Subject: Running robot for our hire fleet

We hire out robots for fun runs, exhibitions and university courses. We want a full-size humanoid robot that runs beside people. Hirers drop things, trip them and send them back dusty, so expect falls and hard use. We would take 100 a year.

It should run at 2 m/s for 45 minutes on one charge, with short sprints and the odd flight of stairs. It must raise its arms to wave, but its hands need not grip anything. It needs to see the track ahead. Use is in dry halls and on dry, dusty tracks.

Please keep it under 1.55 m tall, so that it fits upright in our vans, and under 45 kg, so that two people can lift it. It must wear ordinary laced running shoes, EU size 42, because sponsors supply them. Our training gantry has two hooks 160 mm apart, and the robot must hang from them. Our chargers serve 48 V packs. Staff should be able to change a pack with hand tools.

A minder runs behind each robot. One blow of the hand must cut power to the motors while the computer keeps running, so that we can read afterwards what went wrong. Damaged outside pieces should come off without taking the limbs apart.

We need the build cost below €30,000 each. We know you as a machining shop with a print room. There is no money for moulds at this number, and two fitters with hand tools and a small press will do the assembly.

Regards,
Fleet manager

---

**What running asks of the joints**

I budget 38 kg, which is 373 N. For a running step I take 1,000 N on one foot, about 2.7 times the weight. If that force passes 80 mm from the knee axis, the knee needs 80 N m. Passing 80 mm inboard of the hip, it asks the same of hip roll. I allow 50 N m for hip pitch.

Waving and running need a turning waist, six axes in each leg and four in each arm: 21 in all. Since nothing is gripped, the hands are fixed. Neck and wrists are rigid too, which saves drives and money.

**One joint design in four sizes**

Twenty-one different drives would break the cost target, so every joint is the same kind of module: a frameless motor round a planetary gear set, with its driver board behind.

| Module | Number | Diameter x length, mm | Rated / peak, N m | Joints |
|---|---|---|---|---|
| Large | 6 | 98 x 60.5 | 34 / 100 | hip pitch, hip roll, knee |
| Medium | 3 | 98 x 52.5 | 20 / 60 | waist, hip yaw |
| Small | 8 | 74 x 53 | 12 / 35 | ankles, shoulder pitch and roll |
| Mini | 4 | 56 x 47.5 | 4.4 / 13 | arm yaw, elbow |

The medium module shares the large one's end shield, rear cover, output flange and driver board.

A single 5:1 stage would be simpler. It would need 100 / (5 x 0.97) = 20.6 N m from the large motor, or 120 kPa of shear in an air gap of 74 x 20 mm. That is too much for an air-cooled motor. Two stages in one ring gear give 5 x 4.2 = 21:1. The motor then needs 100 / (21 x 0.94) = 5.1 N m, or 29 kPa. Strain-wave gears would also fit, but they cost more and bear the shock of landing less well.

One crossed-roller bearing carries each output. Housings are turned from 6061; rotor hubs and output flanges are 7075.

**Need against drive, axis by axis**

- Knee and hip roll: 80 N m against 100. To carry the weight, 1,000 N must last 373 x 0.35 / 1,000 = 0.13 s of a 0.7 s stride. That is 80 x √(0.13/0.7) = 34.5 N m rms against 34 rated, even without the leg's swing. Heating is narrowly missed, so these motors need a longer stack or better cooling.
- Hip pitch: 50 N m against 100, each way; its heating is to be tested.
- Hip yaw: the roll moment means 80 / 0.702 = 114 N sideways at the foot. Acting 100 mm ahead of the axis, it gives 11 N m against 20 rated.
- Waist: 50 N m on a 0.702 m leg is 71 N fore and aft. At 131 mm from the middle, two legs give 19 N m against 20 rated and 60 peak.
- Ankle pitch: two drives give 70 N m together, which holds 1,000 N up to 70 mm ahead of the ankle. They are rated for 24 N m, so at every step heating allows only 24 / √(0.13/0.7) = 56 N m, or 56 mm.
- Ankle roll: the rods act 27 mm either side of the middle. A step 20 mm off centre needs 20 N m, or 370 N of the 972 N that each rod can give with the foot level, and leaves 43 N m for pitch.
- Shoulder: an arm of about 2.4 kg at 0.25 m needs 6 N m against 12 rated.
- Elbow and arm yaw: about 0.6 kg at 0.12 m needs under 1 N m against 4.4.

**Legs: direct knee, remote ankle**

A knee drive up at the hip with a rod would make the leg lighter to swing. But the knee folds through 135 degrees, and at the ends of that travel a parallel crank keeps only cos 67.5° = 38% of its lever. I put the module on the knee axis and accept its mass there.

The ankle goes the other way. A direct drive for 70 N m would be a large module, 98 mm across, in the opening of a shoe. Two small modules sit in the shank instead, one above the other, and move the heel through rods. Together they pitch the foot; against each other they roll it. Cranks and heel lever are both 36 mm. With the foot 45 degrees toes down, the lever is 25.46 mm and a rod carries 35 / 0.02546 = 1,375 N, or 68 MPa in its M6 thread.

The ankle turns on a steel cross in four sealed 6001-2RS bearings. With the foot level, the rods pull 35 / 0.036 = 972 N each; with 1,000 N from the ground, each bearing of a pair carries 2,944 / 2 = 1,472 N. Its static rating is about 2,360 N. With the toes 45 degrees down, the rods also load the roll axis endwise with 2 x 1,375 x sin 45° = 1,945 N. A 6001 should take only about a quarter of its static rating that way, so full torque must not be used beyond about 17 degrees toes down.

**Frames that carry the step**

The limb frames are milled from 7075, because 100 a year pays for no forging or casting tools.

The hip yoke hangs in front of the hip as an arm 11 mm thick. Pitch torque and the offset of the step can add to 100 + 1,000 x 0.0455 = 146 N m. At the lower cover screw that gives about 160 MPa. A 3 mm radius runs between arm and ring.

The thigh is a 7 mm plate with two ribs. The ribs must end above the knee module, and there the plate alone takes about 80 N m sideways: 148 MPa nominal. The ribs run out on an 8 mm radius to soften the step. I estimate a local peak near 316 MPa, against a yield of about 420 in so thick a block, still to be tested. But it returns about 3,900 times a run, swinging 158 MPa about a mean of 158, and for long life 7075 bears about 160 only about a mean of zero. The plate needs more section there, and the fatigue life of yoke and foot has to be worked out.

The foot is a 6 x 48 mm plate. With 1,000 N at 70 mm ahead, the lever to the front lug is 42 mm, which gives 146 MPa. Printed fillers below and above the plate fit the size 42 shoe, which is laced down on them.

**A flat-plate torso behind loose covers**

The torso frame is a box of flat 6061 pieces: base, deck and top between two 4 mm plates. A welded frame would need a jig and machining afterwards. The battery slides in from behind. The handle and two M8 lifting eyes, 160 mm apart, stand on pillars on the top plate.

Covers are printed, mostly with 2.2 mm walls and 0.6 mm seams. Most are PA12 from powder, which is tough in a fall. The lower torso panels and the shoe fillers are bulky, so they are filament-printed PETG, which costs less. The covers screw to the frames and carry no joint loads.

**Power, stop button and cables**

At 600 W, 45 minutes take 450 Wh. I buy a 48 V, 13 Ah pack of 624 Wh, with its own protection and on/off button. Motors, gear sets, bearings, computer, camera, fans and sensors are bought too.

The power board has a motor rail and a separate 12 V rail. A stop button on the back opens only the motor rail, so the computer stays on.

A knee at 80 N m and 6 rad/s takes 480 / 0.94 W plus about 260 W of copper loss, or 16 A. Leg branches therefore have slow 15 A fuses, and two contacts and two AWG18 wires in each pole. Within a branch, power and data pass from module to module. Loops behind the thigh and beside the battery take up the joints' movement.

**Building and repairing it**

Each module is built and calibrated on the bench. The fitters start at the pelvis and work outward, so each screw is open when it is driven. The ankle is pressed together before the shank meets the knee, so no press force passes through the knee bearing. Harnesses come before the last shells.

A pack change means four door screws, two battery screws and one plug.

**Check against the brief**

- Height under 1.55 m: met. 72 + 340 + 290 + 132 + 566 = 1,400 mm with straight legs, and about 1,380 mm with the knees bent 30 degrees.
- Mass under 45 kg: not shown yet. The 38 kg is a budget; the pieces' masses have to be added up and the first robot weighed.
- 2 m/s, sprints and stairs: to be tested.
- 45 minutes: the pack holds enough at 600 W; the power itself is to be tested.
- Waving: met; the shoulder swings 150 degrees forward.
- 160 mm hooks, pack change with hand tools: met.
- Size 42 shoes: the fillers are drawn to one shoe; sponsors' models are to be tried on.
- 48 V chargers: the nominal voltage agrees. Their end voltage, current and plug must be asked of the buyer.
- Stop with the computer on: met by the separate rails, as long as the motor rail's transistors work. How the power board stops the motors if one fails closed has to be worked out. The joints have no brakes, so the robot sinks unless a gantry holds it. One minder can't hold 38 kg at a run, so each driver board carries a switch that closes without power and shorts the motor's windings, which lets the joints give way slowly. How the robot then goes down from 2 m/s, and how far off people must keep, is to be tested.
- Covers off without taking limbs apart: partly missed. The front, back, head, pelvis, thigh, knee and shin covers come off with the limbs in place, but some need a neighbour off first: the chest plate's screws are reached from behind, with the back panels off. The side panels enclose the shoulders, so they come off only after the arms, and the flanks after them. The sleeves at hip, shoulder and upper arm also need the limb unbolted. These sleeves and the side panels must be split into halves that part round the limb, at the cost of more screws and seams. What holds the rear halves, and how a side panel parts round the arm's cable, has to be worked out.
- Falls: to be tested.
- Dust: partly missed. The modules' output bearings are sealed, and so are the ankles', where open bearings would take in dust just above the shoe. The rod ends there are open and need rubber boots. The fans blow inward through filter mats. A duct on each back panel closes the fan off to its own vents, because it would otherwise draw air from inside the torso; the cooling is to be tested. But the modules' rear covers are open round the plugs. These openings need foam seals, and how the foam closes round plugs and wires, yet lets them be pulled, has to be worked out.
- Seeing the track: met. The camera sees 87 by 58 degrees, from lenses up to 25 mm behind the brow window. That needs 25 x tan 29° = 14 mm clear above and below them; a slit 19 mm high would hide part of the field, so the opening has 15 mm each way. Sideways the outermost rays meet the curved brow 37 mm from the middle, and the opening reaches 39.5 mm. From 1.32 m up, the camera sees the track from 1.32 / tan 29° = 2.4 m ahead.
- Cost: not costed, so €30,000 isn't shown; prices of bought parts and our own hours have to be added up. Shared modules, fixed hands, flat plates and printed covers serve it.

Other weak spots: the ankle's roll bearings can't take full torque with the toes more than about 17 degrees down, so they need thrust bearings beside them. The waist has no hard stop, so only its controller protects the cables, which bend tightly at ±90 degrees. It needs one, as do all other joints but the knees, whose frames have stops. Full ankle roll is there only from level to 20 degrees toes down. Drivers limit a leg branch to 20 A, so peak torque and peak speed do not come together.

**Open points**

The model that follows doesn't have these changes yet. All are needed before release: the foam seals round the modules' plugs, the split covers, the rod ends' boots, the joint stops, the ankle's thrust bearings, the stronger thigh plate and the cooler knee and hip roll motors.

design.py (build123d, millimetres) builds the pieces and their assembly, and ends with product, the parts list, where each made piece names the folder of its shop programs. Its other words: bodies: what moves as one, the first standing still; joins: how the copies of a body hold; joints: a tree, each at 0 in the pose drawn; loops: pins that close a linkage; couples: gears, screws, belts and cables; order: each copy with the way it comes from, and how far; show: about six seconds of the product at work; yearly: how many are made in a year; spec: the ratings, loads, sizes and flows of such a product; drives: what moves each axis; balances: it walks, flies, swims or balances; harnesses: wires and cables with their ends, holds and runs, cut to length; tolerances: datums, sizes and fits that matter, by piece. Part 1 of 4:

FILE: design.py
"""Running humanoid robot, 1.38 m, 21 axes. In each link's own frame x is forward, y left and z up."""

import math
from collections import defaultdict
from dataclasses import dataclass, replace
from functools import cache

from build123d import *


# ---------------------------------------------------------------- skeleton
HIP_Y = 131  # half the distance between the hip centres
HIP_DROOP = 15  # the pitch axes fall outward
HIP_REACH = 59  # pitch flange to hip centre
ROLL_X = 40  # roll flange ahead of the hip centre
YAW_X, YAW_Z = -10, -125  # hip yaw flange from the hip centre
THIGH, SHANK, ANKLE_HEIGHT = 290, 340, 72
KNEE_Z, KNEE_Y = -THIGH - YAW_Z, 33  # knee flange from the yaw flange
UPPER_DRIVE_Z, LOWER_DRIVE_Z, DRIVE_Y = -118, -217, 27  # ankle drives on the shank
CRANK, CRANK_T, HEEL_Y = 36, 7, 18  # crank and heel lever are equally long
BALL_D, BALL_W = 16, 18  # ball of a rod end, with its spacers
WAIST_Z = 132
SPINE_X = -10  # plane of the shoulders and the neck
SHOULDER_Y, SHOULDER_Z, SHOULDER_REACH = 198, 275, 46
ARM_ROLL_X, ARM_YAW_Z = 29, -122
UPPER_ARM, FOREARM = 252, 180
ELBOW_Z, ELBOW_Y = -UPPER_ARM - ARM_YAW_Z, -20

HEADING, LEAN, SWAY, WAIST_TURN = 185, 1, 12, 21
POSE = {"hip pitch": (-47, 21.5), "hip roll": (-11, 7), "hip yaw": (-16, 9), "knee": (48, 49), "ankle pitch": (None, 16), "ankle roll": (None, -6),
        "shoulder pitch": (25, 2), "shoulder roll": (17, 18), "arm yaw": (-16, 13), "elbow": (-55, -75)}
LIMITS = {"waist": (-90, 90), "hip pitch": (-90, 90), "hip roll": (-20, 45), "hip yaw": (-45, 45), "knee": (0, 135), "ankle pitch": (-25, 45), "ankle roll": (-30, 30),
          "ankle drive": (-30, 45),  # pitch and roll share the cranks' travel: the whole roll is there from level to 20 toes down
          "shoulder pitch": (-150, 60), "shoulder roll": (-10, 120), "arm yaw": (-90, 90), "elbow": (-120, 0)}

# ---------------------------------------------------------------- fits and fastenings
PLAY, PRESS, BOND = 0.04, 0.02, 0.06  # on the diameter: pilots, press seats, bonded seats
NIP = 0.02  # the screws clamp an output bearing's rings before the faces beside them meet
LEAD = 0.4  # lead-in chamfer
PAINT_ROOM = 0.05  # where a painted shell lies round a frame
WALL, SEAM = 2.2, 0.6  # printed shells, and the gap between two of them
POST_D, WELL_D, WELL_FLOOR = 10.5, 6.6, 2.5  # screw wells of the shells
PITCH = {2: 0.4, 2.5: 0.45, 3: 0.5, 4: 0.7, 5: 0.8, 6: 1, 8: 1.25}
CLEAR = {2: 2.4, 2.5: 2.9, 3: 3.4, 4: 4.5, 5: 5.5, 6: 6.6, 8: 9}
HEAD = {2: 3.8, 2.5: 4.5, 3: 5.5, 4: 7, 5: 8.5, 6: 10, 8: 13}
COUNTERBORE = {2.5: 4.9, 3: 6.1, 4: 7.6, 5: 9.2}
KEY = {2: 1.5, 2.5: 2, 3: 2.5, 4: 3, 5: 4, 6: 5, 8: 6}
BEARINGS = {"683": (3, 7, 3), "685": (5, 11, 5), "6700": (10, 15, 4), "6001": (12, 28, 8)}
ANKLE_SEAT, TRUNNION_D = BEARINGS["6001"][1] - PRESS, BEARINGS["6001"][0] + PRESS / 2
CROSS_SEAT = round(TRUNNION_D + PLAY / 2, 2)
BOARD_T = 1.6
DRY_LOCK = "nylon patch"  # DIN 267-28, on the screws of battery and cased units, whose ABS and PC bear no anaerobic


@dataclass(frozen=True)
class Module:
    """A joint module. Its output face is z = 0, its body lies toward -z and its sockets look along +x."""
    name: str
    d: float  # housing
    bore: float  # stator seat
    gap: float  # air gap diameter
    stack: float  # length of the laminations
    cup: float  # rotor seat
    gear: float  # module of the teeth
    ring_teeth: int  # one ring gear serves both stages
    faces: tuple  # width of the planets, first and second stage
    bearing: tuple  # crossed roller: bore, outside, width
    pilot_bearing: str
    nose: float  # pilot of the housing
    setback: float  # its end behind the output face
    seat: float  # mounting face behind the output face
    front: float  # front wall
    collar: float  # flange of the ring gear
    mount: tuple  # bolt circle, thread, screw length
    output: tuple  # bolt circle, thread, screw length
    pad: float  # link under the heads of the output screws
    pilot: float
    dowel: float
    lid: tuple  # thread and length of the cover screws
    board: str
    rated: float
    peak: float
    speed: float

    SUN_TEETH = (24, 30)  # first and second stage, each with three planets
    LIP = 2  # output face to bearing
    ratio = property(lambda m: round(math.prod(1 + m.ring_teeth / teeth for teeth in m.SUN_TEETH), 3))
    shaft = property(lambda m: BEARINGS[m.pilot_bearing][0] + 1)  # of the first sun, through the hollow second one
    bolts = property(lambda m: circle_of(m.output[0], 4, 45) if m.board == "Mini" else circle_of(m.output[0]))
    race = property(lambda m: (m.bearing[0] + m.bearing[1]) / 4)
    hub = property(lambda m: BEARINGS[m.pilot_bearing][1] + m.output[1] - 0.5)
    z_bearing = property(lambda m: -m.LIP - m.bearing[2])
    z_flange = property(lambda m: m.z_bearing + 1)
    z_hub = property(lambda m: m.z_flange + 1.5)
    z_carrier = property(lambda m: m.pad - m.output[2] - 0.5)
    z_wall = property(lambda m: -m.seat - m.front)
    z_collar = property(lambda m: m.z_wall - m.collar)
    z_core = property(lambda m: m.z_collar - 3)
    z_web = property(lambda m: m.z_core - m.stack)
    z_shield = property(lambda m: m.z_web - 3.5)
    z_end = property(lambda m: m.z_shield - 1.5)
    z_rim = property(lambda m: m.z_shield - 5)
    z_magnet = property(lambda m: m.z_rim - 0.5)
    z_board = property(lambda m: m.z_rim - 2)
    z_back = property(lambda m: m.z_board - 11.5)
    board_d = property(lambda m: m.bore - 3.5)
    lid_circle = property(lambda m: (m.d + m.bore) / 2)
    board_screws = property(lambda m: [(math.sqrt((m.board_d / 2 - 3.25) ** 2 - y * y), y) for y in (-17, 17)])
    terminals = property(lambda m: [(-math.sqrt((m.gap / 2 + 1) ** 2 - y * y), y) for y in (-m.gap / 5, 0, m.gap / 5)])
    terminal_d = property(lambda m: 1.5 if m.board == "Large" else 1)
    contacts = property(lambda m: 1 if m.board == "Mini" else LEG_CONTACTS)  # of a socket, for each pole of the supply
    socket_y = property(lambda m: SOCKETS[m.contacts][0])
    notch = property(lambda m: SOCKETS[m.contacts][1])
    socket_x = property(lambda m: math.sqrt((m.board_d / 2) ** 2 - (m.notch / 2 - 1) ** 2))


# The inside of the modules, after the usual planetary joint of legged robots
LARGE = Module("Large", d=98, bore=89, gap=74, stack=20, cup=68, gear=0.6, ring_teeth=96, faces=(5.5, 12), bearing=(50, 66, 8), pilot_bearing="685", nose=71, setback=0.5, seat=8, front=3, collar=4.5,
               mount=(81, 4, 10), output=(42, 5, 20), pad=4, pilot=25, dowel=4, lid=(2.5, 10), board="Large", rated=34, peak=100, speed=1260)
MEDIUM = replace(LARGE, name="Medium", stack=12, faces=(3, 6.5), rated=20, peak=60, speed=1430)
SMALL = Module("Small", d=74, bore=65, gap=52, stack=14, cup=46.5, gear=0.4, ring_teeth=96, faces=(5, 10), bearing=(35, 46, 5), pilot_bearing="683", nose=50, setback=1, seat=7, front=2.5, collar=4.5,
               mount=(58, 3, 10), output=(27, 4, 14), pad=3, pilot=15, dowel=3, lid=(2.5, 10), board="Small", rated=12, peak=35, speed=1720)
MINI = Module("Mini", d=56, bore=48, gap=38, stack=11, cup=33, gear=0.3, ring_teeth=84, faces=(4, 7.5), bearing=(20, 31, 5), pilot_bearing="683", nose=35, setback=1, seat=6, front=2.5, collar=3,
              mount=(42, 2.5, 8), output=(14.5, 2.5, 12), pad=3, pilot=8, dowel=2.5, lid=(2, 10), board="Mini", rated=4.4, peak=13, speed=1720)
SPIGOT = 1.6  # of a link, into the output flange
LEG_CONTACTS = 2  # contacts and wires side by side in each pole of a leg's supply
SOCKETS = {1: (6, 25), 2: (7.1, 29)}  # by the contacts in a pole: a driver's two sockets from its middle, and the notch for their plugs
PEG_D, PEG_BACK = 3, 4.6  # peg of a right-angle Micro-Fit 3.0 socket, behind its mouth
PEG_Y = 9.85  # the two pegs of the 2x9 socket, from its middle
ROD_D = 1.5  # encoder rod
# Encoder magnets: a multipole ring on the hub, which has no field on the axis, and within it a diametric disc on the end of the rod
RING_MAGNET, RING_T, RING_POLES = (9, 13), 1.2, 10
DISC_MAGNET, DISC_T = 2.5, 1
MOTOR_POLES = 2 * RING_POLES
GEAR_GAP, STAGE_PLATE, GEAR_EFFICIENCY = 0.5, 2, 0.94  # beside the planets; the first stage's carrier; both stages together
SUN_HEX = 6  # across the flats of the sun's shank

# Where each module sits on the link before it (left side). The link after it has the same plane, seen from its own origin.
PITCH_AXIS = Vector(0, math.cos(math.radians(HIP_DROOP)), -math.sin(math.radians(HIP_DROOP)))
BACK, UP = (-1, 0, 0), (0, 0, 1)
WAIST_CLOCK = 30  # its sockets look to the back and right
WAIST_SEAT = Plane((0, 0, WAIST_Z), Vector(BACK).rotate(Axis.Z, WAIST_CLOCK), UP)
WAIST_PAD = Plane((0, 0, 0), BACK, UP)
HIP_PITCH_PAD = Plane(PITCH_AXIS * -HIP_REACH, BACK, PITCH_AXIS)
HIP_PITCH_SEAT = Plane(HIP_PITCH_PAD.origin + (0, HIP_Y, 0), BACK, PITCH_AXIS)
HIP_ROLL_SEAT = Plane((ROLL_X, 0, 0), (0, PITCH_AXIS.Z, -PITCH_AXIS.Y), (1, 0, 0))
HIP_ROLL_PAD = Plane((ROLL_X, 0, 0), UP, (1, 0, 0))
HIP_YAW_SEAT = Plane((YAW_X, 0, YAW_Z), BACK, (0, 0, -1))
YAW_PAD = Plane((0, 0, 0), (0, -1, 0), (0, 0, -1))
KNEE_SEAT = Plane((0, KNEE_Y, KNEE_Z), UP, (0, 1, 0))
KNEE_PAD = Plane((0, KNEE_Y, 0), BACK, (0, 1, 0))
UPPER_DRIVE_SEAT = Plane((0, DRIVE_Y, UPPER_DRIVE_Z), (-1, 0, -1), (0, 1, 0))
LOWER_DRIVE_SEAT = Plane((0, -DRIVE_Y, LOWER_DRIVE_Z), (-1, 0, 1), (0, -1, 0))
SHOULDER_PITCH_PAD = Plane((0, -SHOULDER_REACH, 0), BACK, (0, 1, 0))
SHOULDER_PITCH_SEAT = Plane((SPINE_X, SHOULDER_Y - SHOULDER_REACH, SHOULDER_Z), (0, 0, -1), (0, 1, 0))
SHOULDER_ROLL_SEAT = Plane((ARM_ROLL_X, 0, 0), UP, (1, 0, 0))
ARM_YAW_SEAT = Plane((0, 0, ARM_YAW_Z), BACK, (0, 0, -1))
ELBOW_SEAT = Plane((0, ELBOW_Y, ELBOW_Z), Vector(BACK).rotate(Axis.Y, 60), (0, -1, 0))
ELBOW_PAD = Plane((0, ELBOW_Y, 0), UP, (0, -1, 0))

# ---------------------------------------------------------------- frames
HIP_PAD_T, YOKE_T, THIGH_PAD_T, KNEE_PLATE_T, ARM_PAD_T, ELBOW_PAD_T = 9, 11, 9, 9, 7, 6
THIGH_HALF, KNEE_HALF, BICEPS_HALF = 32, 32, 17  # half widths of the plates
KNEE_RING_R = 50
YOKE_COVE = 3  # radius between the arm and the ring of the hip yoke
LINK_COVE = 3  # radius between the pad and the ring of the hip link
RIB_END, RIB_COVE = KNEE_Z + 47, 8  # the thigh's ribs run out into its plate on this radius, under the knee module's chamfer
OVERRUN = 4  # the knee's stops stand so many degrees past its range
SHANK_HALF, SHANK_FRONT = DRIVE_Y - 1, 44
FORK_IN, FORK_OUT, FORK_DEPTH, LUG_R = 18.5, 28, 38, 17  # ankle forks of shank and foot
CROSS_HALF, TRUNNION_SEAT, TRUNNION_HEAD = 18, 14, 3
FOOT_TOP, FOOT_T, FOOT_FRONT, INSOLE_Z = -31, 6, 104, -48
FOOT_SCREWS = [(x, y) for x in (-58, 50) for y in (-12, 12)]
HEEL_SCREWS, INSTEP_SCREWS = [(-40, -10), (-40, 10)], [(66, 0), (84, 0)]
ROD_END_LENGTH, ROD_GRIP, NUT_T = 30, 11, 3
ROD_SPLAY = DRIVE_Y + CRANK_T - HEEL_Y
LONG_ROD, SHORT_ROD = (math.hypot(SHANK + z, ROD_SPLAY) for z in (UPPER_DRIVE_Z, LOWER_DRIVE_Z))
TANG_HALF, TANG_T, HAND_SCREWS = 10, 8, (10, 26)  # the forearm's end inside the hand

# Torso frame and what it carries
FRAME_HALF, FRAME_T, SHELF_HALF, SHELF_T, BASE_T = 42, 4, 70, 8, 10
FRONT_X, REAR_X = SPINE_X + FRAME_HALF + FRAME_T, SPINE_X - FRAME_HALF - FRAME_T  # outer faces
DECK_Z, TOP_Z, MOUNT_Y, MOUNT_T = 146, 332, 108, 12
SHELF_SCREWS, MOUNT_SCREWS = (-58, 0, 58), (-25, 25)
FRAME_SCREWS = [*((y, BASE_T / 2) for y in SHELF_SCREWS), *((y, z + SHELF_T / 2) for y in SHELF_SCREWS[::2] for z in (DECK_Z, TOP_Z)),
                *((k * (MOUNT_Y + MOUNT_T / 2), SHOULDER_Z + z) for k in (-1, 1) for z in MOUNT_SCREWS)]
BATTERY_BACK, BATTERY_FRONT, BATTERY_HALF, BATTERY_TOP = -78, 30, 74, 138
BATTERY_SCREWS = [(-85, 76), (85, 76)]
ON_BUTTON, ON_BUTTON_D, FINGER_HOLE = (0, 50), 14, 22  # the pack's on/off button and its hole in the door
POWER_SIZE, POWER_Z = (78, 116), DECK_Z + SHELF_T + 5
POWER_SCREWS = [(x, y) for x in (-34, 34) for y in (-52, 52)]
# The branches of the motor rail with their mean amps at a run, each with a CAN bus of its own, and their sockets on the power board
BUSES = {f"{side}_{limb}": amps for side in "LR" for limb, amps in (("PITCH", 1.8), ("HIP", 1), ("KNEE", 1.8), ("ANKLE", 0.8), ("ARM", 0.5))}
POWER_SOCKETS = {"J3": (-14, 58, ["L_HIP", "L_KNEE", "L_ANKLE"]), "J4": (-14, -58, ["R_HIP", "R_KNEE", "R_ANKLE"]),
                 "J5": (22, 46, ["L_ARM"]), "J6": (25, -46, ["R_ARM"]), "J12": (9.5, 58, ["L_PITCH"]), "J7": (9.5, -58, ["R_PITCH"])}
LEG_AMPS, BATTERY_AMPS = 8, 30  # what a leg's branch and the battery carry for long, as root mean square, on stairs and at a sprint
LOGIC_SOCKET_Y = -20
# Units on the front plate: y, z, width, height, depth. Each has an ear at both sides.
UNITS = {"Computer": (0, 262, 104, 96, 40), "CAN interface": (22, 84, 64, 44, 18), "Inertial sensor": (0, 30, 26, 24, 14), "Radio receiver": (-52, 84, 28, 40, 14)}
EAR, EAR_T = 5, 4
FAN, FAN_T, FAN_HOLES, FAN_PLACES = 50, 15, 40, [(-31, 290), (31, 290)]
DUCT, MAT_T = FAN + 1, 5  # room in the duct between vents and fan, and the filter mat in it
STOP_BOX = (0, 236, 32, 32, 47)
EYE_Y, HANDLE_Z, HANDLE_T = 80, 371, 10
NECK_TOP, NECK_SCREWS, HEAD_SCREWS = 455, (50, 4, 45), (34, 4, 45)
NECK_BORE, NECK_TUBE, NECK_FLANGES = 22, 28, ((58, 4), (42, 6))
EAR_X, EAR_Z, EAR_D, EAR_IN, EAR_OUT = 10, 486, 82, 48, 58
EAR_SCREWS = [(EAR_X + x, EAR_Z + z) for x in (-27, 27) for z in (-19, 19)]
CAMERA_X, CAMERA_SCREWS = 38, (-22.5, 22.5)
VISOR_LEDGE, BROW_LEDGE = 4, 2.5  # on which the panes are glued; the camera looks past the brow's

# Screws of the shells, on the faces of their frames: x, y, z and the way out
FORE, LEFT, RIGHT = (1, 0, 0), (0, 1, 0), (0, -1, 0)
BAND_HALF = 18  # of the pelvis frame
PELVIS_SPOTS = [(BAND_HALF, y, 80, FORE) for y in (-58, 58)]
HIP_CAP_SPOTS = [(30, y, HIP_PAD_T / 2, FORE) for y in (-11, 11)]
HIP_SPOTS = [(ROLL_X + YOKE_T, 0, z, FORE) for z in (-46, -86)]
THIGH_OUT_SPOTS = [(x, KNEE_Y - 1, z, LEFT) for x, z in ((0, -14), (18, -96))]
THIGH_IN_SPOTS = [(x, KNEE_Y - LARGE.seat, z, RIGHT) for x, z in ((-18, -40), (18, -40))]
KNEE_CAP_ANGLES = (24, -80)
SHIN_SPOTS = [(SHANK_FRONT, 0, z, FORE) for z in (-84, -236)]
ARM_SPOTS = [(ARM_ROLL_X + ARM_PAD_T, 0, z, FORE) for z in (-52, -104)]
BICEPS_SPOTS = [(0, ELBOW_Y + 1, z, RIGHT) for z in (-20, -78)]
FOREARM_SPOTS = [(0, -TANG_T / 2, z, RIGHT) for z in (-96, -166)]
BELLY_POSTS = [(y, z) for y in (-84, 84) for z in (48, 138)]
CHEST_POSTS = [(y, z) for y in (-76, 76) for z in (232, 292)]
COLLAR_SPOTS = [(FRONT_X, y, 328, FORE) for y in (-84, 84)]
SIDE_SPOTS = [(SPINE_X + x, MOUNT_Y + MOUNT_T, SHOULDER_Z + z, LEFT) for x in (35, -35) for z in (-35, 35)]
LUG_Y = 121
LUG_SPOTS = [(SPINE_X + x, LUG_Y, 165, LEFT) for x in (-14, 14)]
BACK_SPOTS = [(REAR_X, y, z, BACK) for y, z in ((84, 164), (76, 322), (46, 232))]
FLANK_SPOTS = [(x, SHELF_HALF, BASE_T / 2, LEFT) for x in (SPINE_X + 14, SPINE_X + 28)]
DOOR_SPOTS = [(REAR_X, y, z, BACK) for y in (-85, 85) for z in (32, 122)]

# Cable ways and holds
LEG_HOLE, ARMPIT_Z, GROMMET_D = (-30, 88), 204, 26
ARMPIT = Plane((SPINE_X, 138.3, ARMPIT_Z), FORE, Vector(LEFT).rotate(Axis.X, -8))  # in the middle of the wall
HIP_TIE, HORN_TIE = 41, (-41, -42)  # faces of the tie bridges on hip cap and shoulder sleeve
KNEE_TIE_X, KNEE_TIE_Y, KNEE_TIES = -18, -36.5, (KNEE_Z + 79, KNEE_Z + 66)
CLIP_SPOTS = [(12, -65, 0), (6, (UPPER_DRIVE_Z + LOWER_DRIVE_Z) / 2, 230)]  # inside the shank: x, z and the clip's turn
PELVIS_CLIP = Plane((-BAND_HALF, 57.5, 111), (0, 0, -1), BACK)
CLIP_BORE, CLIP_T = 5.2, 1
CLIP_EYE = (7.5, 0, CLIP_BORE / 2 + CLIP_T + 0.5)

# ---------------------------------------------------------------- skins
# Rows: height, back, front, right, left, fullness (2 an ellipse
TORSO_ROWS = [(-14, -70, 78, -94, 94, 3.6), (2, -85, 91, -108, 108, 3.7), (30, -91, 96, -113, 113, 3.7), (90, -94, 100, -117, 117, 3.5), (160, -98, 108, -132, 132, 3.2),
              (215, -103, 111, -141, 141, 3.2), (270, -99, 104, -146, 146, 3.1), (318, -88, 82, -138, 138, 3), (348, -76, 60, -116, 116, 2.8), (370, -65, 45, -74, 74, 2.3), (386, -59, 40, -51, 51, 2.1)]
FLANK_TOP, FLANK_RIBS, SIDE_BACK, COLLAR_HALF = 146, range(-44, 40, 20), -56, 116
BELLY_SIDE = [(200, 3), (66, 3, 24), (52, 70, 200), (64, 240), (200, 240)]
BELLY_LINE = [(142, -10), (142, 122), (90, 198, 60), (0, 222)]  # front view, from the bottom up
CHEST_LINE = [(0, 216), (40, 214, 200), (86, 201, 100), (124, 203, 10), (127, 286, 20), (70, 314, 150), (0, 318)]
HEAD_ROWS = [(386, 34, 64, -19, 19, 2.2), (398, 8, 74, -35, 35, 2.2), (424, -28, 81, -50, 50, 2.2), (456, -76, 84, -60, 60, 2.3), (482, -91, 84, -65, 65, 2.3), (566, -94, 83, -66, 66, 2.25)]
HEAD_DOME, HEAD_WALL, PANE_T = 66, 3.2, 1.5
NECK_ROWS = [(374, -54, 36, -44, 44, 2.1), (392, -53, 33, -42, 42, 2.1), (420, -52, 24, -39, 39, 2.1), (NECK_TOP + 3, -54, 20, -40, 40, 2.1)]
PELVIS_ROWS = [(-98, -58, 77, -55, 55, 2.5), (-54, -45, 97, -56, 56, 2.6), (0, -32, 103, -56, 56, 2.7), (54, -45, 97, -56, 56, 2.6), (98, -58, 77, -55, 55, 2.5)]  # across: y, bottom, top, back, front
HIP_ROWS = [(YAW_Z + 1, -64, 58, -54, 54, 2.8), (-85, -66, 58, -56, 56, 2.9), (-55, -65, 58, -55, 55, 3), (-30, -62, 57, -52, 52, 3.2)]
THIGH_ROWS = [(KNEE_Z + 8, -38, 52, -35, 39, 3.8), (-115, -40, 54, -40, 44, 3.6), (-75, -43, 58, -47, 49, 3), (-35, -50, 64, -53, 53, 2.7), (-1.5, -54, 67, -54, 54, 2.8)]
KNEE_CAP_R = 58
SHIN_ROWS = [(-292, -40, 34, -33, 33, 5), (-250, -44, 51, -34, 34, 5), (-200, -44, 54, -36, 36, 4.5), (-125, -46, 57, -37, 37, 4), (-58, -44, 54, -36, 36, 4.5)]
ARM_ROWS = [(ARM_YAW_Z + 1, -38, 41, -34, 34, 2.6), (-85, -48, 42, -36, 36, 2.6), (-45, -60, 42, -38, 38, 2.7), (0, -68, 42, -40, 40, 3), (42, -60, 42, -38, 38, 3)]
BICEPS_ROWS = [(ELBOW_Z + 16, -33, 33, -27, 30, 3.4), (-70, -32, 35, -30, 31, 2.7), (-1.5, -38, 41, -34, 34, 2.6)]
FOREARM_ROWS = [(-FOREARM, -21, 21, -20, 20, 2.1), (-140, -24, 24, -23, 23, 2.1), (-85, -33, 29, -30, 29, 2.3), (-45, -35, 31, -33, 33, 2.8), (0, -34, 33, -33, 36, 3.4), (31, -32, 32, -33, 34, 3.6)]
PALM_ROWS = [(0.5, -20, 20, -19, 19, 2.1), (26, -29, 32, -19, 19, 2.4), (52, -36, 37, -17, 15, 2.8), (84, -37, 37, -15, 11, 3)]  # from the wrist down
HAND_TWIST = 28  # the palm looks inward and a little forward
FINGERS = [(26.5, 86, 16.5), (9, 94, 16.5), (-8.5, 90, 16), (-25.5, 78, 15)]  # across the palm, angle of curl, thickness
# The sneaker, lengthwise from its heel: x, half width, top
SHOE_ROWS = [(-116, 15, -30), (-104, 32, -4), (-80, 42, 24), (-40, 47, 34), (0, 46, 28), (45, 47, 14), (88, 48, -7), (124, 41, -19), (146, 27, -26), (154, 13, -33)]
SOLE_TOP = -42
# Where an opening meets a wall at a slant, a second cut square to the wall leaves a land of about 1 mm on the rim.
WAIST_LAND = [(12, 77, 10), (34, 89, 30), (46, 101)]  # half front views
BICEPS_LAND = [(24, -84), (16, -65.5, 15)]
FOREARM_LAND = [(13, -54.5, 18), (25, -41)]
HAMSTRING_LAND = [(41, -70), (25, -50, 32)]
KNEE_LAND = [(-34, -126), (-18, -137.5, 25), (22, -137.5, 25), (38, -126), (38, -150), (-34, -150)]  # front view
CHEST_LAND = [(82, 204), (77, 207, 4), (78, 252, 150), (70, 283, 8), (76, 294), (100, 294), (100, 204)]  # side view


# ---------------------------------------------------------------- sketches and features
def polar(r, angle):
    return r * math.cos(math.radians(angle)), r * math.sin(math.radians(angle))


def circle_of(diameter, count=6, start=30):
    return [polar(diameter / 2, start + 360 * k / count) for k in range(count)]


def both(points):
    """Half an outline, completed about its upright axis."""
    return [*points, *((-p[0], *p[1:]) for p in reversed(points) if p[0])]


def shape(points):
    """A face from corners (u, v) or (u, v, radius)."""
    marks = []
    for a, b, c in zip([points[-1], *points], points, [*points[1:], points[0]]):
        at = Vector(*b[:2])
        u, v = (Vector(*a[:2]) - at).normalized(), (Vector(*c[:2]) - at).normalized()
        r, half = b[2] if len(b) > 2 else 0, math.radians(u.get_angle(v)) / 2
        marks.append([at + u * (r / math.tan(half)), at + (u + v).normalized() * (r / math.sin(half) - r), at + v * (r / math.tan(half))] if r else [at])
    return joined(marks)


def belt(circles):
    """A face whose edge runs anticlockwise round circles (u, v, radius); a negative radius is passed on its other side."""
    normals = []
    for a, b in zip(circles, [*circles[1:], circles[0]]):
        normals.append(math.degrees(math.atan2(b[1] - a[1], b[0] - a[0]) - math.acos((a[2] - b[2]) / math.dist(a[:2], b[:2]))))
    marks = []
    for (u, v, r), come, go in zip(circles, [normals[-1], *normals], normals):
        sweep = (go - come) % 360 - (360 if r < 0 else 0)
        marks.append([Vector(u, v) + polar(r, come + sweep * f) for f in ((0, 0.5, 1) if r else (0,))])
    return joined(marks)


def joined(marks):
    """Arcs (three points) and corners (one point), joined by straight lines."""
    edges = []
    for mark, after in zip(marks, [*marks[1:], marks[0]]):
        if len(mark) == 3:
            edges.append(Edge.make_three_point_arc(*mark))
        if (mark[-1] - after[0]).length > 1e-6:
            edges.append(Edge.make_line(mark[-1], after[0]))
    face = Face(Wire(edges))
    return face if face.normal_at().Z > 0 else -face


def oblong(u0, u1, v0, v1, r=0):
    return shape([(u0, v0, r), (u1, v0, r), (u1, v1, r), (u0, v1, r)])


def disc(d, u=0, v=0):
    return Face(Wire.make_circle(d / 2, Plane((u, v, 0))))


def slab(plane, sketch, start, end, mode=Mode.ADD):
    """Extrudes a sketch between two heights over its plane."""
    extrude(plane.offset(start) * sketch, end - start, dir=plane.z_dir, mode=mode)


def across(sketch, y0, y1, mode=Mode.ADD):
    """Extrudes a side view (x, z) from y0 to y1."""
    slab(Plane.XZ, sketch, -y1, -y0, mode)


def chamfered(points):
    """A half section from corners (r, z) or (r, z, chamfer)."""
    out = []
    for a, b, c in zip([points[-1], *points], points, [*points[1:], points[0]]):
        out += [tuple(b[i] + (n[i] - b[i]) * b[2] / math.dist(n[:2], b[:2]) for i in (0, 1)) for n in (a, c)] if len(b) > 2 else [b]
    return out


def turned(points, plane=Plane.XY, mode=Mode.ADD):
    """Revolves a half section about the plane's normal."""
    revolve(plane * (Plane.XZ * shape(chamfered(points))), Axis(plane.origin, plane.z_dir), mode=mode)


def drilled(plane, points, d, depth):
    """Holes from the plane downward."""
    with Locations([plane.location * Pos(*p) for p in points]):
        Cylinder(d / 2, depth, align=(Align.CENTER, Align.CENTER, Align.MAX), mode=Mode.SUBTRACT)


def tapped(plane, points, thread, depth):
    """Blind tapped holes; the core hole goes two pitches further."""
    drilled(plane, points, thread, depth)
    drilled(plane, points, round(thread - PITCH[thread] + 0.001, 2 if thread < 3 else 1), depth + 2 * PITCH[thread])


def module_seat(m, seat, lead=LEAD):
    """Pilot bore and counterbored holes in a link's ring, which lies between 1 and m.seat behind the output face."""
    r = m.nose / 2
    turned([(0, -1), (r, -1), *[(r, lead - m.seat)] * bool(lead), (r + lead, -m.seat), (0, -m.seat)], seat, Mode.SUBTRACT)
    circle, thread, _ = m.mount
    drilled(seat.offset(-1), circle_of(circle), CLEAR[thread], m.seat - 1)
    drilled(seat.offset(-1), circle_of(circle), COUNTERBORE[thread], thread)


def output_pad(m, pad, thickness, sunk=True, counterbore=None):
    """Spigot, centre hole, dowel hole and counterbored holes where a link sits on an output flange."""
    r = (m.pilot - PLAY) / 2
    turned([(0, 0), (r, 0), (r, -SPIGOT, LEAD), (0, -SPIGOT)], pad)
    circle, thread, _ = m.output
    top = pad.offset(thickness)
    drilled(top, m.bolts, CLEAR[thread], thickness)
    if sunk:
        drilled(top, m.bolts, counterbore or COUNTERBORE[thread], thickness - m.pad)
    drilled(top, [(0, 0)], COUNTERBORE[thread], thickness + SPIGOT)
    drilled(top, [(circle / 2, 0)], m.dowel + 0.1, thickness)


# ---------------------------------------------------------------- sculpted bodies
def section(z, x0, x1, y0, y1, n):
    points = []
    for k in range(24):
        c, s = polar(1, 187.5 + 15 * k)
        r = (abs(c) ** n + abs(s) ** n) ** (-1 / n)
        points.append(Vector((x0 + x1 + (x1 - x0) * r * c) / 2, (y0 + y1 + (y1 - y0) * r * s) / 2, z))
    return Wire([Edge.make_spline(points, periodic=True, parameters=list(range(25)))])


def even(rows):
    """Rows at even steps, on curves that pass through the given ones without overshooting."""
    steps = [math.hypot(b[0] - a[0], max(abs(v - u) for u, v in zip(a[1:5], b[1:5]))) for a, b in zip(rows, rows[1:])]
    rates = [[(v - u) / h for u, v in zip(a, b)] for a, b, h in zip(rows, rows[1:], steps)]
    slopes = [rates[0], *([2 * p * q / (p + q) if p * q > 0 else 0 for p, q in zip(a, b)] for a, b in zip(rates, rates[1:])), rates[-1]]
    out, count = [], min(max(round(sum(steps) / 14), 8), 26)
    for i in range(count):
        s, k = i * sum(steps) / (count - 1), 0
        while k < len(steps) - 1 and s > steps[k]:
            s, k = s - steps[k], k + 1
        t, h = s / steps[k], steps[k]
        out.append([(1 + 2 * t) * (1 - t) ** 2 * a + t * (1 - t) ** 2 * h * p + t * t * (3 - 2 * t) * b + t * t * (t - 1) * h * q
                    for a, b, p, q in zip(rows[k], rows[k + 1], slopes[k], slopes[k + 1])])
    return out


def skin(rows, inset=0.0, dome=0, at=Plane.XY, past=1.0):
    """A smooth solid through rows. With an inset it is the room inside, and runs past its open ends; dome closes the top over that height."""
    if inset:
        near = [(rows[max(k - 1, 0)], rows[min(k + 1, len(rows) - 1)]) for k in range(len(rows))]
        rows = [[r[0], *(r[i] + inset * math.hypot(1, (b[i] - a[i]) / (b[0] - a[0])) * (1 if i % 2 else -1) for i in range(1, 5)), r[5]] for r, (a, b) in zip(rows, near)]
        rows[0][0] -= past
        rows[-1][0] += -inset if dome else past
    if dome:
        z, x0, x1, y0, y1, n = rows[-1]
        x, y = (x0 + x1) / 2, (y0 + y1) / 2
        rows = [*rows[:-1], *((z - (dome - inset) * (1 - math.sqrt(1 - f * f)), x + (x0 - x) * f, x + (x1 - x) * f, y + (y0 - y) * f, y + (y1 - y) * f, n)
                              for f in (1, 0.97, 0.9, 0.8, 0.7, 0.6, 0.5, 0.4, 0.3, 0.2, 0.08))]
    return Solid.make_loft([at * section(*r) for r in even(rows)])


def spot(x, y, z, way):
    """A screw's place on a frame's face; way points out of the frame."""
    return Plane((x, y, z), z_dir=way)


def wells(spots, within):
    """Posts from a shell down to the frame, each with a well for the head of its screw."""
    for at in (spot(*s) for s in spots):
        add(Solid.make_cylinder(POST_D / 2, 110, at) & within, clean=False)
        add([Solid.make_cylinder(WELL_D / 2, 120, at.offset(WELL_FLOOR)), Solid.make_cylinder(CLEAR[3] / 2, 6, at.offset(-1))], mode=Mode.SUBTRACT, clean=False)


def shell_threads(spots, through=None):
    """M3 threads for a shell's screws: blind, or through a plate of that thickness."""
    for s in spots:
        drilled(spot(*s), [(0, 0)], 3, through) if through else tapped(spot(*s), [(0, 0)], 3, 6.5)


def prism(plane, sketch, start, end):
    return Solid.extrude(plane.offset(start) * sketch, plane.z_dir * (end - start))


def grown(face, by):
    return Face(face.outer_wire().offset_2d(by, kind=Kind.INTERSECTION)) if by else face


def mirrored(left):
    with BuildPart() as right:
        add(left.mirror(Plane.XZ), clean=False)
    return right.part


# ---------------------------------------------------------------- joint module, made pieces
def housing(m):
    lip, nose, seat = m.race + 0.8, (m.nose - PLAY) / 2, m.bearing[1] / 2
    with BuildPart() as part:
        turned([(lip, -m.setback), (nose, -m.setback, LEAD), (nose, -m.seat), (m.d / 2, -m.seat, 2), (m.d / 2, m.z_end), (m.bore / 2, m.z_end, 0.3),
                (m.bore / 2, m.z_wall), (seat, m.z_wall, LEAD), (seat, -m.LIP - NIP), (lip, -m.LIP - NIP)])
        drilled(Plane.XY.offset(-m.seat), circle_of(m.mount[0]), CLEAR[m.mount[1]], m.front)
        tapped(rear(m.z_end), circle_of(m.lid_circle, 4, 45), m.lid[0], 5.5)
    return part.part


def rear(z):
    """A face that looks toward -z."""
    return Plane((0, 0, z), (1, 0, 0), (0, 0, -1))


def output_flange(m):
    rim, seat, hub, pilot = m.race - 0.8, m.bearing[0] / 2, m.hub / 2, m.pilot / 2
    with BuildPart() as part:
        turned([(0, -2), (pilot, -2), (pilot, 0, 0.3), (rim, 0, 0.3), (rim, -m.LIP - NIP), (seat, -m.LIP - NIP), (seat, m.z_flange, 0.3),
                (hub, m.z_flange, 0.3), (hub, m.z_hub + 0.3), (0, m.z_hub + 0.3)])
        drilled(Plane.XY, m.bolts, CLEAR[m.output[1]], -m.z_flange)
        drilled(Plane.XY, [(m.output[0] / 2, 0)], m.dowel - PRESS, -m.z_flange)
        drilled(Plane.XY, [(0, 0)], ROD_D + 0.05, -m.z_flange)
    return part.part


def rotor_hub(m):
    """The spigot on its stub centres the ring magnet, and the shoulder keeps it off the bearing."""
    r, stub, spigot, shoulder = m.cup / 2, (BEARINGS["6700"][0] + PRESS / 2) / 2, (RING_MAGNET[0] - BOND) / 2, m.z_magnet + RING_T
    with BuildPart() as part:
        turned([(0, m.z_web), (r - 1.5, m.z_web), (r - 1.5, m.z_core), (r, m.z_core, LEAD), (r, m.z_web), (r + 1, m.z_web), (r + 1, m.z_web - 2.5, LEAD),
                (stub + 0.7, m.z_web - 2.5), (stub + 0.7, m.z_shield), (stub, m.z_shield), (stub, shoulder, 0.2), (spigot, shoulder), (spigot, m.z_magnet, 0.2), (0, m.z_magnet)])
        with BuildSketch(Plane.XY.offset(m.z_web)):
            RegularPolygon(SUN_HEX / 2, 6, major_radius=False)
        extrude(amount=m.z_magnet - m.z_web, mode=Mode.SUBTRACT)
    return part.part


def end_shield(m):
    seat, spigot, ledge, room = BEARINGS["6700"][1] / 2, (m.bore - PLAY) / 2, (m.bore - 3.2) / 2, m.board_d / 2 - 5.5
    floor = m.z_shield - BEARINGS["6700"][2] - 0.1
    with BuildPart() as part:
        turned([(seat, m.z_shield, 0.3), (spigot, m.z_shield, 0.3), (spigot, m.z_end), (m.d / 2, m.z_end), (m.d / 2, m.z_rim), (ledge, m.z_rim), (ledge, m.z_board, 0.3),
                (room, m.z_board), (room, m.z_rim), (seat - 0.8, m.z_rim), (seat - 0.8, floor), (seat, floor)])
        face = Plane.XY.offset(m.z_shield)
        drilled(face, circle_of(m.lid_circle, 4, 45), m.lid[0] + 0.2, 7)
        drilled(face, m.terminals, round(2.8 * m.terminal_d, 1), 7)
        window = min(int(room - seat - 4), 20)
        drilled(face, circle_of(room + seat + 1), window + 0.5, 5)
        drilled(face, m.board_screws, 2, 7)
    return part.part


def rear_cover(m):
    inner, outer = m.bore / 2 - 1.5, m.bore / 2 - 0.25
    with BuildPart() as part:
        turned([(0, m.z_back + 1.2), (inner, m.z_back + 1.2), (inner, m.z_rim, 0.3), (m.d / 2, m.z_rim), (m.d / 2, m.z_board), (outer, m.z_board), (outer, m.z_back, 1), (0, m.z_back)])
        drilled(Plane.XY.offset(m.z_rim), circle_of(m.lid_circle, 4, 45), m.lid[0] + 0.2, 2)
        slab(Plane.XY, oblong(m.socket_x - 7, m.d, -m.notch / 2, m.notch / 2, 3.5), m.z_back, m.z_board - 1, Mode.SUBTRACT)
    return part.part


def driver_board(m):
    with BuildPart() as part:
        with BuildSketch():
            Circle(m.board_d / 2)
            with Locations(m.board_screws):
                Circle(1.1, mode=Mode.SUBTRACT)
            with Locations(m.terminals):
                Circle(m.terminal_d / 2 + 0.1, mode=Mode.SUBTRACT)
            with Locations([(m.socket_x - PEG_BACK, y) for y in (-m.socket_y, m.socket_y)]):
                Circle(PEG_D / 2, mode=Mode.SUBTRACT)
        extrude(amount=BOARD_T)
    return part.part


def encoder_rod(m):
    with BuildPart() as part:
        slab(Plane.XY, disc(ROD_D), m.z_magnet + DISC_T, -2)
    return part.part


# ---------------------------------------------------------------- joint module, bought pieces
def ring(bore, outside, z0, z1):
    with BuildPart() as part:
        with BuildSketch(Plane.XY.offset(z0)):
            Circle(outside / 2)
            Circle(bore / 2, mode=Mode.SUBTRACT)
        extrude(amount=z1 - z0)
    return part.part


def stator(m):
    """Laminations, coils and the three phase pins that are soldered into the driver."""
    with BuildPart() as part:
        add(ring(m.gap, m.bore - BOND, m.z_web, m.z_core))
        with BuildSketch(Plane.XY.offset(m.z_core)):
            with PolarLocations((m.gap + m.bore) / 4 - 0.3, 24):
                Rectangle((m.bore - m.gap) / 2 - 1.6, m.gap / 10)
        extrude(amount=2.3)
        add(ring(m.gap + 0.2, m.bore - 2, m.z_web - 2.5, m.z_web))
        for u, v in m.terminals:
            slab(Plane.XY, disc(m.terminal_d, u, v), m.z_board - BOARD_T - 1, m.z_web - 2)
    return part.part


def magnet_ring(m):
    return ring(m.cup + BOND, m.gap - 0.6, m.z_web, m.z_core)


def output_magnet():
    with BuildPart() as part:
        slab(Plane.XY, disc(DISC_MAGNET), 0, DISC_T)
    return part.part


def ring_gear(m):
    """Its teeth, like those of planets and sun, are drawn as the pitch cylinder"""
    pitch, inner, spigot, tube = m.gear * m.ring_teeth / 2, m.race + 0.8, (m.bearing[1] + 2 * PRESS) / 2, m.cup / 2 - 2.2
    circle, thread, _ = m.mount
    with BuildPart() as part:
        turned([(inner, m.z_bearing), (spigot, m.z_bearing, 0.3), (spigot, m.z_collar), (tube, m.z_collar), (tube, m.z_web + 0.6), (pitch, m.z_web + 0.6),
                (pitch, m.z_bearing - 2.2), (inner, m.z_bearing - 2.2)])
        with BuildSketch(Plane.XY.offset(m.z_collar)):
            with PolarLocations((spigot - 1 + m.bore / 2 - 0.7) / 2, 6, 30):
                Rectangle(m.bore / 2 + 0.3 - spigot, 2.2 * thread)
        extrude(amount=m.collar)
        drilled(Plane.XY.offset(m.z_wall), circle_of(circle), thread, m.collar)
    return part.part


def carrier(m):
    """The output carrier with its planets. The first stage, whose carrier bears the hollow second sun, turns inside the unit and is drawn in one with it"""
    first, second, pitch, hub = *(m.gear * teeth / 2 for teeth in m.SUN_TEETH), m.gear * m.ring_teeth / 2, (m.hub - PLAY) / 2
    plate = m.z_carrier - m.faces[1] - 2 * GEAR_GAP
    _, outside, width = BEARINGS[m.pilot_bearing]
    with BuildPart() as part:
        turned([(outside / 2, m.z_hub), (hub, m.z_hub), (hub, m.z_flange), (m.bearing[0] / 2, m.z_flange, 0.3), (m.bearing[0] / 2, m.z_bearing), (m.race - 0.8, m.z_bearing),
                (m.race - 0.8, m.z_bearing - 1.5), (pitch - 1.2, m.z_bearing - 1.5), (pitch - 1.2, m.z_carrier), (outside / 2 - 0.8, m.z_carrier),
                (outside / 2 - 0.8, m.z_hub - width), (outside / 2, m.z_hub - width)])
        drilled(Plane.XY, m.bolts, m.output[1], -m.z_carrier)
        drilled(Plane.XY.offset(m.z_flange), [(m.output[0] / 2, 0)], m.dowel + PLAY, m.dowel + 0.5)
        for sun, face, top in ((second, m.faces[1], m.z_carrier), (first, m.faces[0], plate - STAGE_PLATE)):
            for u, v in circle_of(sun + pitch, 3, 0):
                slab(Plane.XY, disc((pitch - sun) / 2, u, v), top - GEAR_GAP, top)
                slab(Plane.XY, disc(pitch - sun - 0.3, u, v), top - GEAR_GAP - face, top - GEAR_GAP)
        add(ring(m.shaft + 0.6, 2 * (second + m.gear), plate, m.z_carrier - GEAR_GAP))
        add(ring(m.shaft + 0.6, 2 * pitch - 2.4, plate - STAGE_PLATE, plate))
    return part.part


def sun_gear(m):
    """The first stage's sun. Its shaft runs on to the pilot bearing."""
    bore, _, width = BEARINGS[m.pilot_bearing]
    with BuildPart() as part:
        slab(Plane.XY, disc(bore), m.z_hub - width - 0.3, m.z_hub)
        slab(Plane.XY, disc(m.shaft), m.z_web, m.z_hub - width - 0.3)
        slab(Plane.XY, disc(m.gear * m.SUN_TEETH[0]), m.z_web, m.z_web + m.faces[0] + 2 * GEAR_GAP)
        with BuildSketch(Plane.XY.offset(m.z_web)):
            RegularPolygon((SUN_HEX + PRESS) / 2, 6, major_radius=False)
        extrude(amount=-7)
        drilled(Plane.XY, [(0, 0)], ROD_D + 0.4, -m.z_rim)
    return part.part


def bearing_ring(sizes, inner, z=0, share=0.32):
    """Balls, rollers and seals count with the outer ring"""
    bore, outside, width = sizes
    race = bore + (outside - bore) * share
    return ring(bore, race, z, z + width) if inner else ring(race + 0.2, outside, z, z + width)


def cap_screw(thread, length):
    with BuildPart() as part:
        turned([(0, -length), (thread / 2, -length, 0.12 * thread), (thread / 2, 0), (HEAD[thread] / 2, 0), (HEAD[thread] / 2, thread, 0.1 * thread), (0, thread)])
        with BuildSketch(Plane.XY.offset(thread)):
            RegularPolygon(KEY[thread] / 2, 6, major_radius=False)
        extrude(amount=-0.55 * thread, mode=Mode.SUBTRACT)
    return part.part


def countersunk_screw(thread, length):
    with BuildPart() as part:
        turned([(0, -length), (thread / 2, -length, 0.1 * thread), (thread / 2, -0.62 * thread), (1.12 * thread, 0), (0, 0)])
        with BuildSketch():
            RegularPolygon(thread / 3, 6, major_radius=False)
        extrude(amount=-thread / 2, mode=Mode.SUBTRACT)
    return part.part


def tapping_screw(length):
    with BuildPart() as part:
        turned([(0, -length), (0.3, -length), (1.45, 2.3 - length), (1.45, 0), (2.75, 0), (2.75, 2.4, 1), (0, 2.4)])
        with BuildSketch(Plane.XY.offset(2.4)):
            Rectangle(3, 0.7)
            Rectangle(0.7, 3)
        extrude(amount=-1.4, mode=Mode.SUBTRACT)
    return part.part


def dowel(d, length):
    with BuildPart() as part:
        turned([(0, 0), (d / 2, 0, d / 10), (d / 2, length, d / 10), (0, length)])
    return part.part


def cable_clip():
    x, _, z = CLIP_EYE
    with BuildPart() as part:
        slab(Plane.XY, oblong(-4.5, x, -4, 4, 2), 0, 2 * CLIP_T)
        across(disc(CLIP_BORE + 2 * CLIP_T, x, z), -4, 4)
        across(disc(CLIP_BORE, x, z), -4, 4, Mode.SUBTRACT)
        drilled(Plane.XY.offset(2 * CLIP_T), [(0, 0)], CLEAR[3], 2 * CLIP_T)
    return part.part


def grommet():
    r, wall = GROMMET_D / 2, WALL / 2 + 0.1
    with BuildPart() as part:
        turned([(r - 3, -3, 1), (r + 2.5, -3, 1), (r + 2.5, -wall), (r, -wall), (r, wall), (r + 2.5, wall), (r + 2.5, 3, 1), (r - 3, 3, 1)])
    return part.part


def lock_nut():
    with BuildPart() as part:
        with BuildSketch():
            RegularPolygon(5, 6, major_radius=False)
            Circle(3, mode=Mode.SUBTRACT)
        extrude(amount=NUT_T)
    return part.part


# ---------------------------------------------------------------- the module pieces in their sizes
def make_large_housing():
    return housing(LARGE)


def make_medium_housing():
    return housing(MEDIUM)


def make_small_housing():
    return housing(SMALL)


def make_mini_housing():
    return housing(MINI)


def make_large_rotor_hub():
    return rotor_hub(LARGE)


def make_medium_rotor_hub():
    return rotor_hub(MEDIUM)


def make_small_rotor_hub():
    return rotor_hub(SMALL)


def make_mini_rotor_hub():
    return rotor_hub(MINI)


def make_large_encoder_rod():
    return encoder_rod(LARGE)


def make_medium_encoder_rod():
    return encoder_rod(MEDIUM)


def make_small_encoder_rod():
    return encoder_rod(SMALL)

def make_mini_encoder_rod():
    return encoder_rod(MINI)


def make_large_output_flange():
    return output_flange(LARGE)


def make_small_output_flange():
    return output_flange(SMALL)


def make_mini_output_flange():
    return output_flange(MINI)


def make_large_end_shield():
    return end_shield(LARGE)


def make_small_end_shield():
    return end_shield(SMALL)


def make_mini_end_shield():
    return end_shield(MINI)


def make_large_rear_cover():
    return rear_cover(LARGE)


def make_small_rear_cover():
    return rear_cover(SMALL)


def make_mini_rear_cover():
    return rear_cover(MINI)


def make_large_driver_board():
    return driver_board(LARGE)


def make_small_driver_board():
    return driver_board(SMALL)


def make_mini_driver_board():
    return driver_board(MINI)


# ---------------------------------------------------------------- pelvis and limb frames
def on_hip(s, t, r=0):
    """Front view of the pelvis: s inward from the pitch flange along its axis, t upward across it."""
    at = HIP_PITCH_SEAT.from_local_coords((0, t, -s))
    return at.Y, at.Z, r


def make_pelvis_frame():
    """A closed band that carries the rings of the waist and of both hip pitch modules."""
    outer, inner, neck, top = 58.5, 53.5, 56, WAIST_Z - 1
    beside = lambda y, t, r: (y, ((y - HIP_Y) * PITCH_AXIS.Z + t) / PITCH_AXIS.Y, r)  # on a line t above the pitch axis
    right_seat = Plane(Rot(0, 0, 180) * HIP_PITCH_SEAT.location)
    eye = lambda t: belt([(0, 0, 50), (BAND_HALF, t, 0), (-BAND_HALF, t, 0), (0, 0, 50), (-BAND_HALF, -t, 0), (BAND_HALF, -t, 0)])
    with BuildPart() as part:
        slab(Plane.YZ, shape(both([beside(0, -outer, 20), on_hip(1, -outer), on_hip(1, outer), beside(neck + 5, outer, 12), (neck + 5, top)])), -BAND_HALF, BAND_HALF)
        window = [beside(0, -inner, 20), on_hip(LARGE.seat, -inner, 6.5), on_hip(LARGE.seat, inner, 6.5), beside(50.5, inner, 3), (50.5, 96, 20), (neck - 2, 108, 20), (neck - 2, WAIST_Z - MEDIUM.seat, 6.5)]
        slab(Plane.YZ, shape(both(window)), -BAND_HALF, BAND_HALF, Mode.SUBTRACT)
        for m, seat, reach in ((MEDIUM, WAIST_SEAT, neck + 5), (LARGE, HIP_PITCH_SEAT, outer), (LARGE, right_seat, outer)):
            slab(Plane(seat.origin, BACK, seat.z_dir), eye(reach), -m.seat, -1)
            module_seat(m, seat, lead=0)
        shell_threads(PELVIS_SPOTS)
        tapped(PELVIS_CLIP, [(0, 0), (0, 2 * PELVIS_CLIP.origin.Y)], 3, 7.5)
        shell_threads([(-x, y, z, BACK) for x, y, z, _ in PELVIS_SPOTS])
    return part.part


def corner_link(m, reach, ahead, half, thickness, spots=(), cove=0):
    """Sits on a pitch flange (z = 0, x to the back) and holds the roll module square to it. With a cove, the pad's sides lie flush with the ring's."""
    seat = Plane((-ahead, 0, reach), (0, 1, 0), BACK)
    outline = belt([(0, 0, m.d / 2 + 1), (half, reach, 0), (-half, reach, 0)])
    side, root = half + 2 * cove, m.seat - ahead
    with BuildPart() as part:
        slab(Plane.XY, shape([(1 - ahead, -side), (half, -side, side - half / 2), (half, side, side - half / 2), (1 - ahead, side)]), 0, thickness)
        if cove:
            across(oblong(root, root + cove, thickness, thickness + cove) - disc(2 * cove, root + cove, thickness + cove), -side, side)
            slab(seat, outline, -ahead - half, 0, Mode.INTERSECT)
        slab(seat, outline, -m.seat, -1)
        module_seat(m, seat)
        output_pad(m, Plane.XY, thickness, counterbore=round((reach + m.d / 2 + 3) / 10, 1))  # for a drill long enough to pass the ring
        shell_threads(spots)
    return part.part


def make_hip_link():
    return corner_link(LARGE, HIP_REACH, ROLL_X, HIP_CAP_SPOTS[0][0], HIP_PAD_T, HIP_CAP_SPOTS, LINK_COVE)


def make_shoulder_link():
    return corner_link(SMALL, SHOULDER_REACH, ARM_ROLL_X, 21, ARM_PAD_T)


def yoke(roll, yaw, pad, seat, thickness, head, half, spots, cove=0):
    """Hangs from a roll flange and holds the yaw module below it. The pitch drive's whole torque bends its arm."""
    low, front = seat.origin.Z + 1, pad.origin.X + thickness - seat.origin.X
    root, foot = seat.origin.Z + yaw.seat, half + 4.5
    arm = belt([(0, 0, head), (low + 30, half, 0), (root + 4.5, foot, -4.5), (root, foot + 0.5, 0), (low, foot + 0.5, 0),
                (low, -foot - 0.5, 0), (root, -foot - 0.5, 0), (root + 4.5, -foot, -4.5), (low + 30, -half, 0)])
    with BuildPart() as part:
        slab(pad, arm, 0, thickness)
        slab(seat, belt([(0, 0, yaw.d / 2 + 1), (-front, foot + 0.5, 0), (-front, -foot - 0.5, 0)]), -yaw.seat, -1)
        if cove:
            toe = pad.origin.X - cove
            corner = oblong(toe, toe + cove, root, root + cove) - disc(2 * cove, toe, root + cove)
            add(prism(Plane.XZ, corner, -head, head) & prism(pad, arm, -2 * cove, thickness))
        module_seat(yaw, seat, lead=0)
        output_pad(roll, pad, thickness)
        shell_threads(spots, thickness)
    return part.part


def make_hip_yoke():
    return yoke(LARGE, MEDIUM, HIP_ROLL_PAD, HIP_YAW_SEAT, YOKE_T, 31, 23.5, HIP_SPOTS, YOKE_COVE)


def make_shoulder_yoke():
    return yoke(SMALL, MINI, SHOULDER_ROLL_SEAT, ARM_YAW_SEAT, ARM_PAD_T, 21, 11, ARM_SPOTS)


def limb_plate(half, z, r):
    """Side view of a plate that hangs from z = 0 and widens into a ring."""
    blend = z + math.sqrt((r + 12.5) ** 2 - (half + 12) ** 2)
    return belt([(half, 0, 0), (-half, 0, 0), (-half - 12, blend, -12), (0, z, r), (half + 12, blend, -12)])


def knee_cap_spots():
    ways = [polar(1, a) for a in KNEE_CAP_ANGLES]
    return [(KNEE_RING_R * x, KNEE_Y - 4.5, KNEE_Z + KNEE_RING_R * z, (x, 0, z)) for x, z in ways]


@cache
def make_left_thigh_frame():
    """Stretched, the shank's knee plate stops against the boss on the ring; folded, its back stops against the rear rib."""
    outer, inner, half, toe = KNEE_Y - 1, KNEE_Y - LARGE.seat, THIGH_HALF, RIB_END - RIB_COVE
    stop = shape([(KNEE_HALF, -19, 1), (KNEE_HALF, -30, 1), (39, -30, 2), (46, -19, 1)])
    with BuildPart() as part:
        slab(Plane.XY, shape([(-half, outer), (-half, -half, half - 1), (half, -half, half - 1), (half, outer)]), -THIGH_PAD_T, 0)
        across(limb_plate(half, KNEE_Z, KNEE_RING_R), inner, outer)
        across(shape(both([(half - 5, -THIGH_PAD_T, 6.5), (half - 5, toe), (half, toe), (half, 0)])), 7, inner)  # ribs
        slab(Plane.YZ, shape([(inner, toe), (inner, RIB_END, RIB_COVE), (0, RIB_END), (0, toe)]), -half, half, Mode.SUBTRACT)
        across(oblong(-10, 10, -88, -42, 8), inner, outer, Mode.SUBTRACT)
        across(Pos(0, KNEE_Z) * Rot(0, 0, OVERRUN) * stop, outer, outer + 6)
        module_seat(LARGE, KNEE_SEAT)
        output_pad(MEDIUM, YAW_PAD, THIGH_PAD_T, sunk=False)
        shell_threads(THIGH_OUT_SPOTS + THIGH_IN_SPOTS, outer - inner)
        shell_threads(knee_cap_spots())
    return part.part


def make_right_thigh_frame():
    return mirrored(make_left_thigh_frame())


def make_upper_arm_frame():
    outer, inner, half = ELBOW_Y + 1, ELBOW_Y + MINI.seat, BICEPS_HALF
    with BuildPart() as part:
        slab(Plane.XY, shape([(-half, outer), (half, outer), (half, half, half - 1), (-half, half, half - 1)]), -ARM_PAD_T, 0)
        across(limb_plate(half, ELBOW_Z, MINI.d / 2), outer, inner)
        module_seat(MINI, ELBOW_SEAT)
        output_pad(MINI, YAW_PAD, ARM_PAD_T, sunk=False)
        shell_threads(BICEPS_SPOTS, inner - outer)
    return part.part
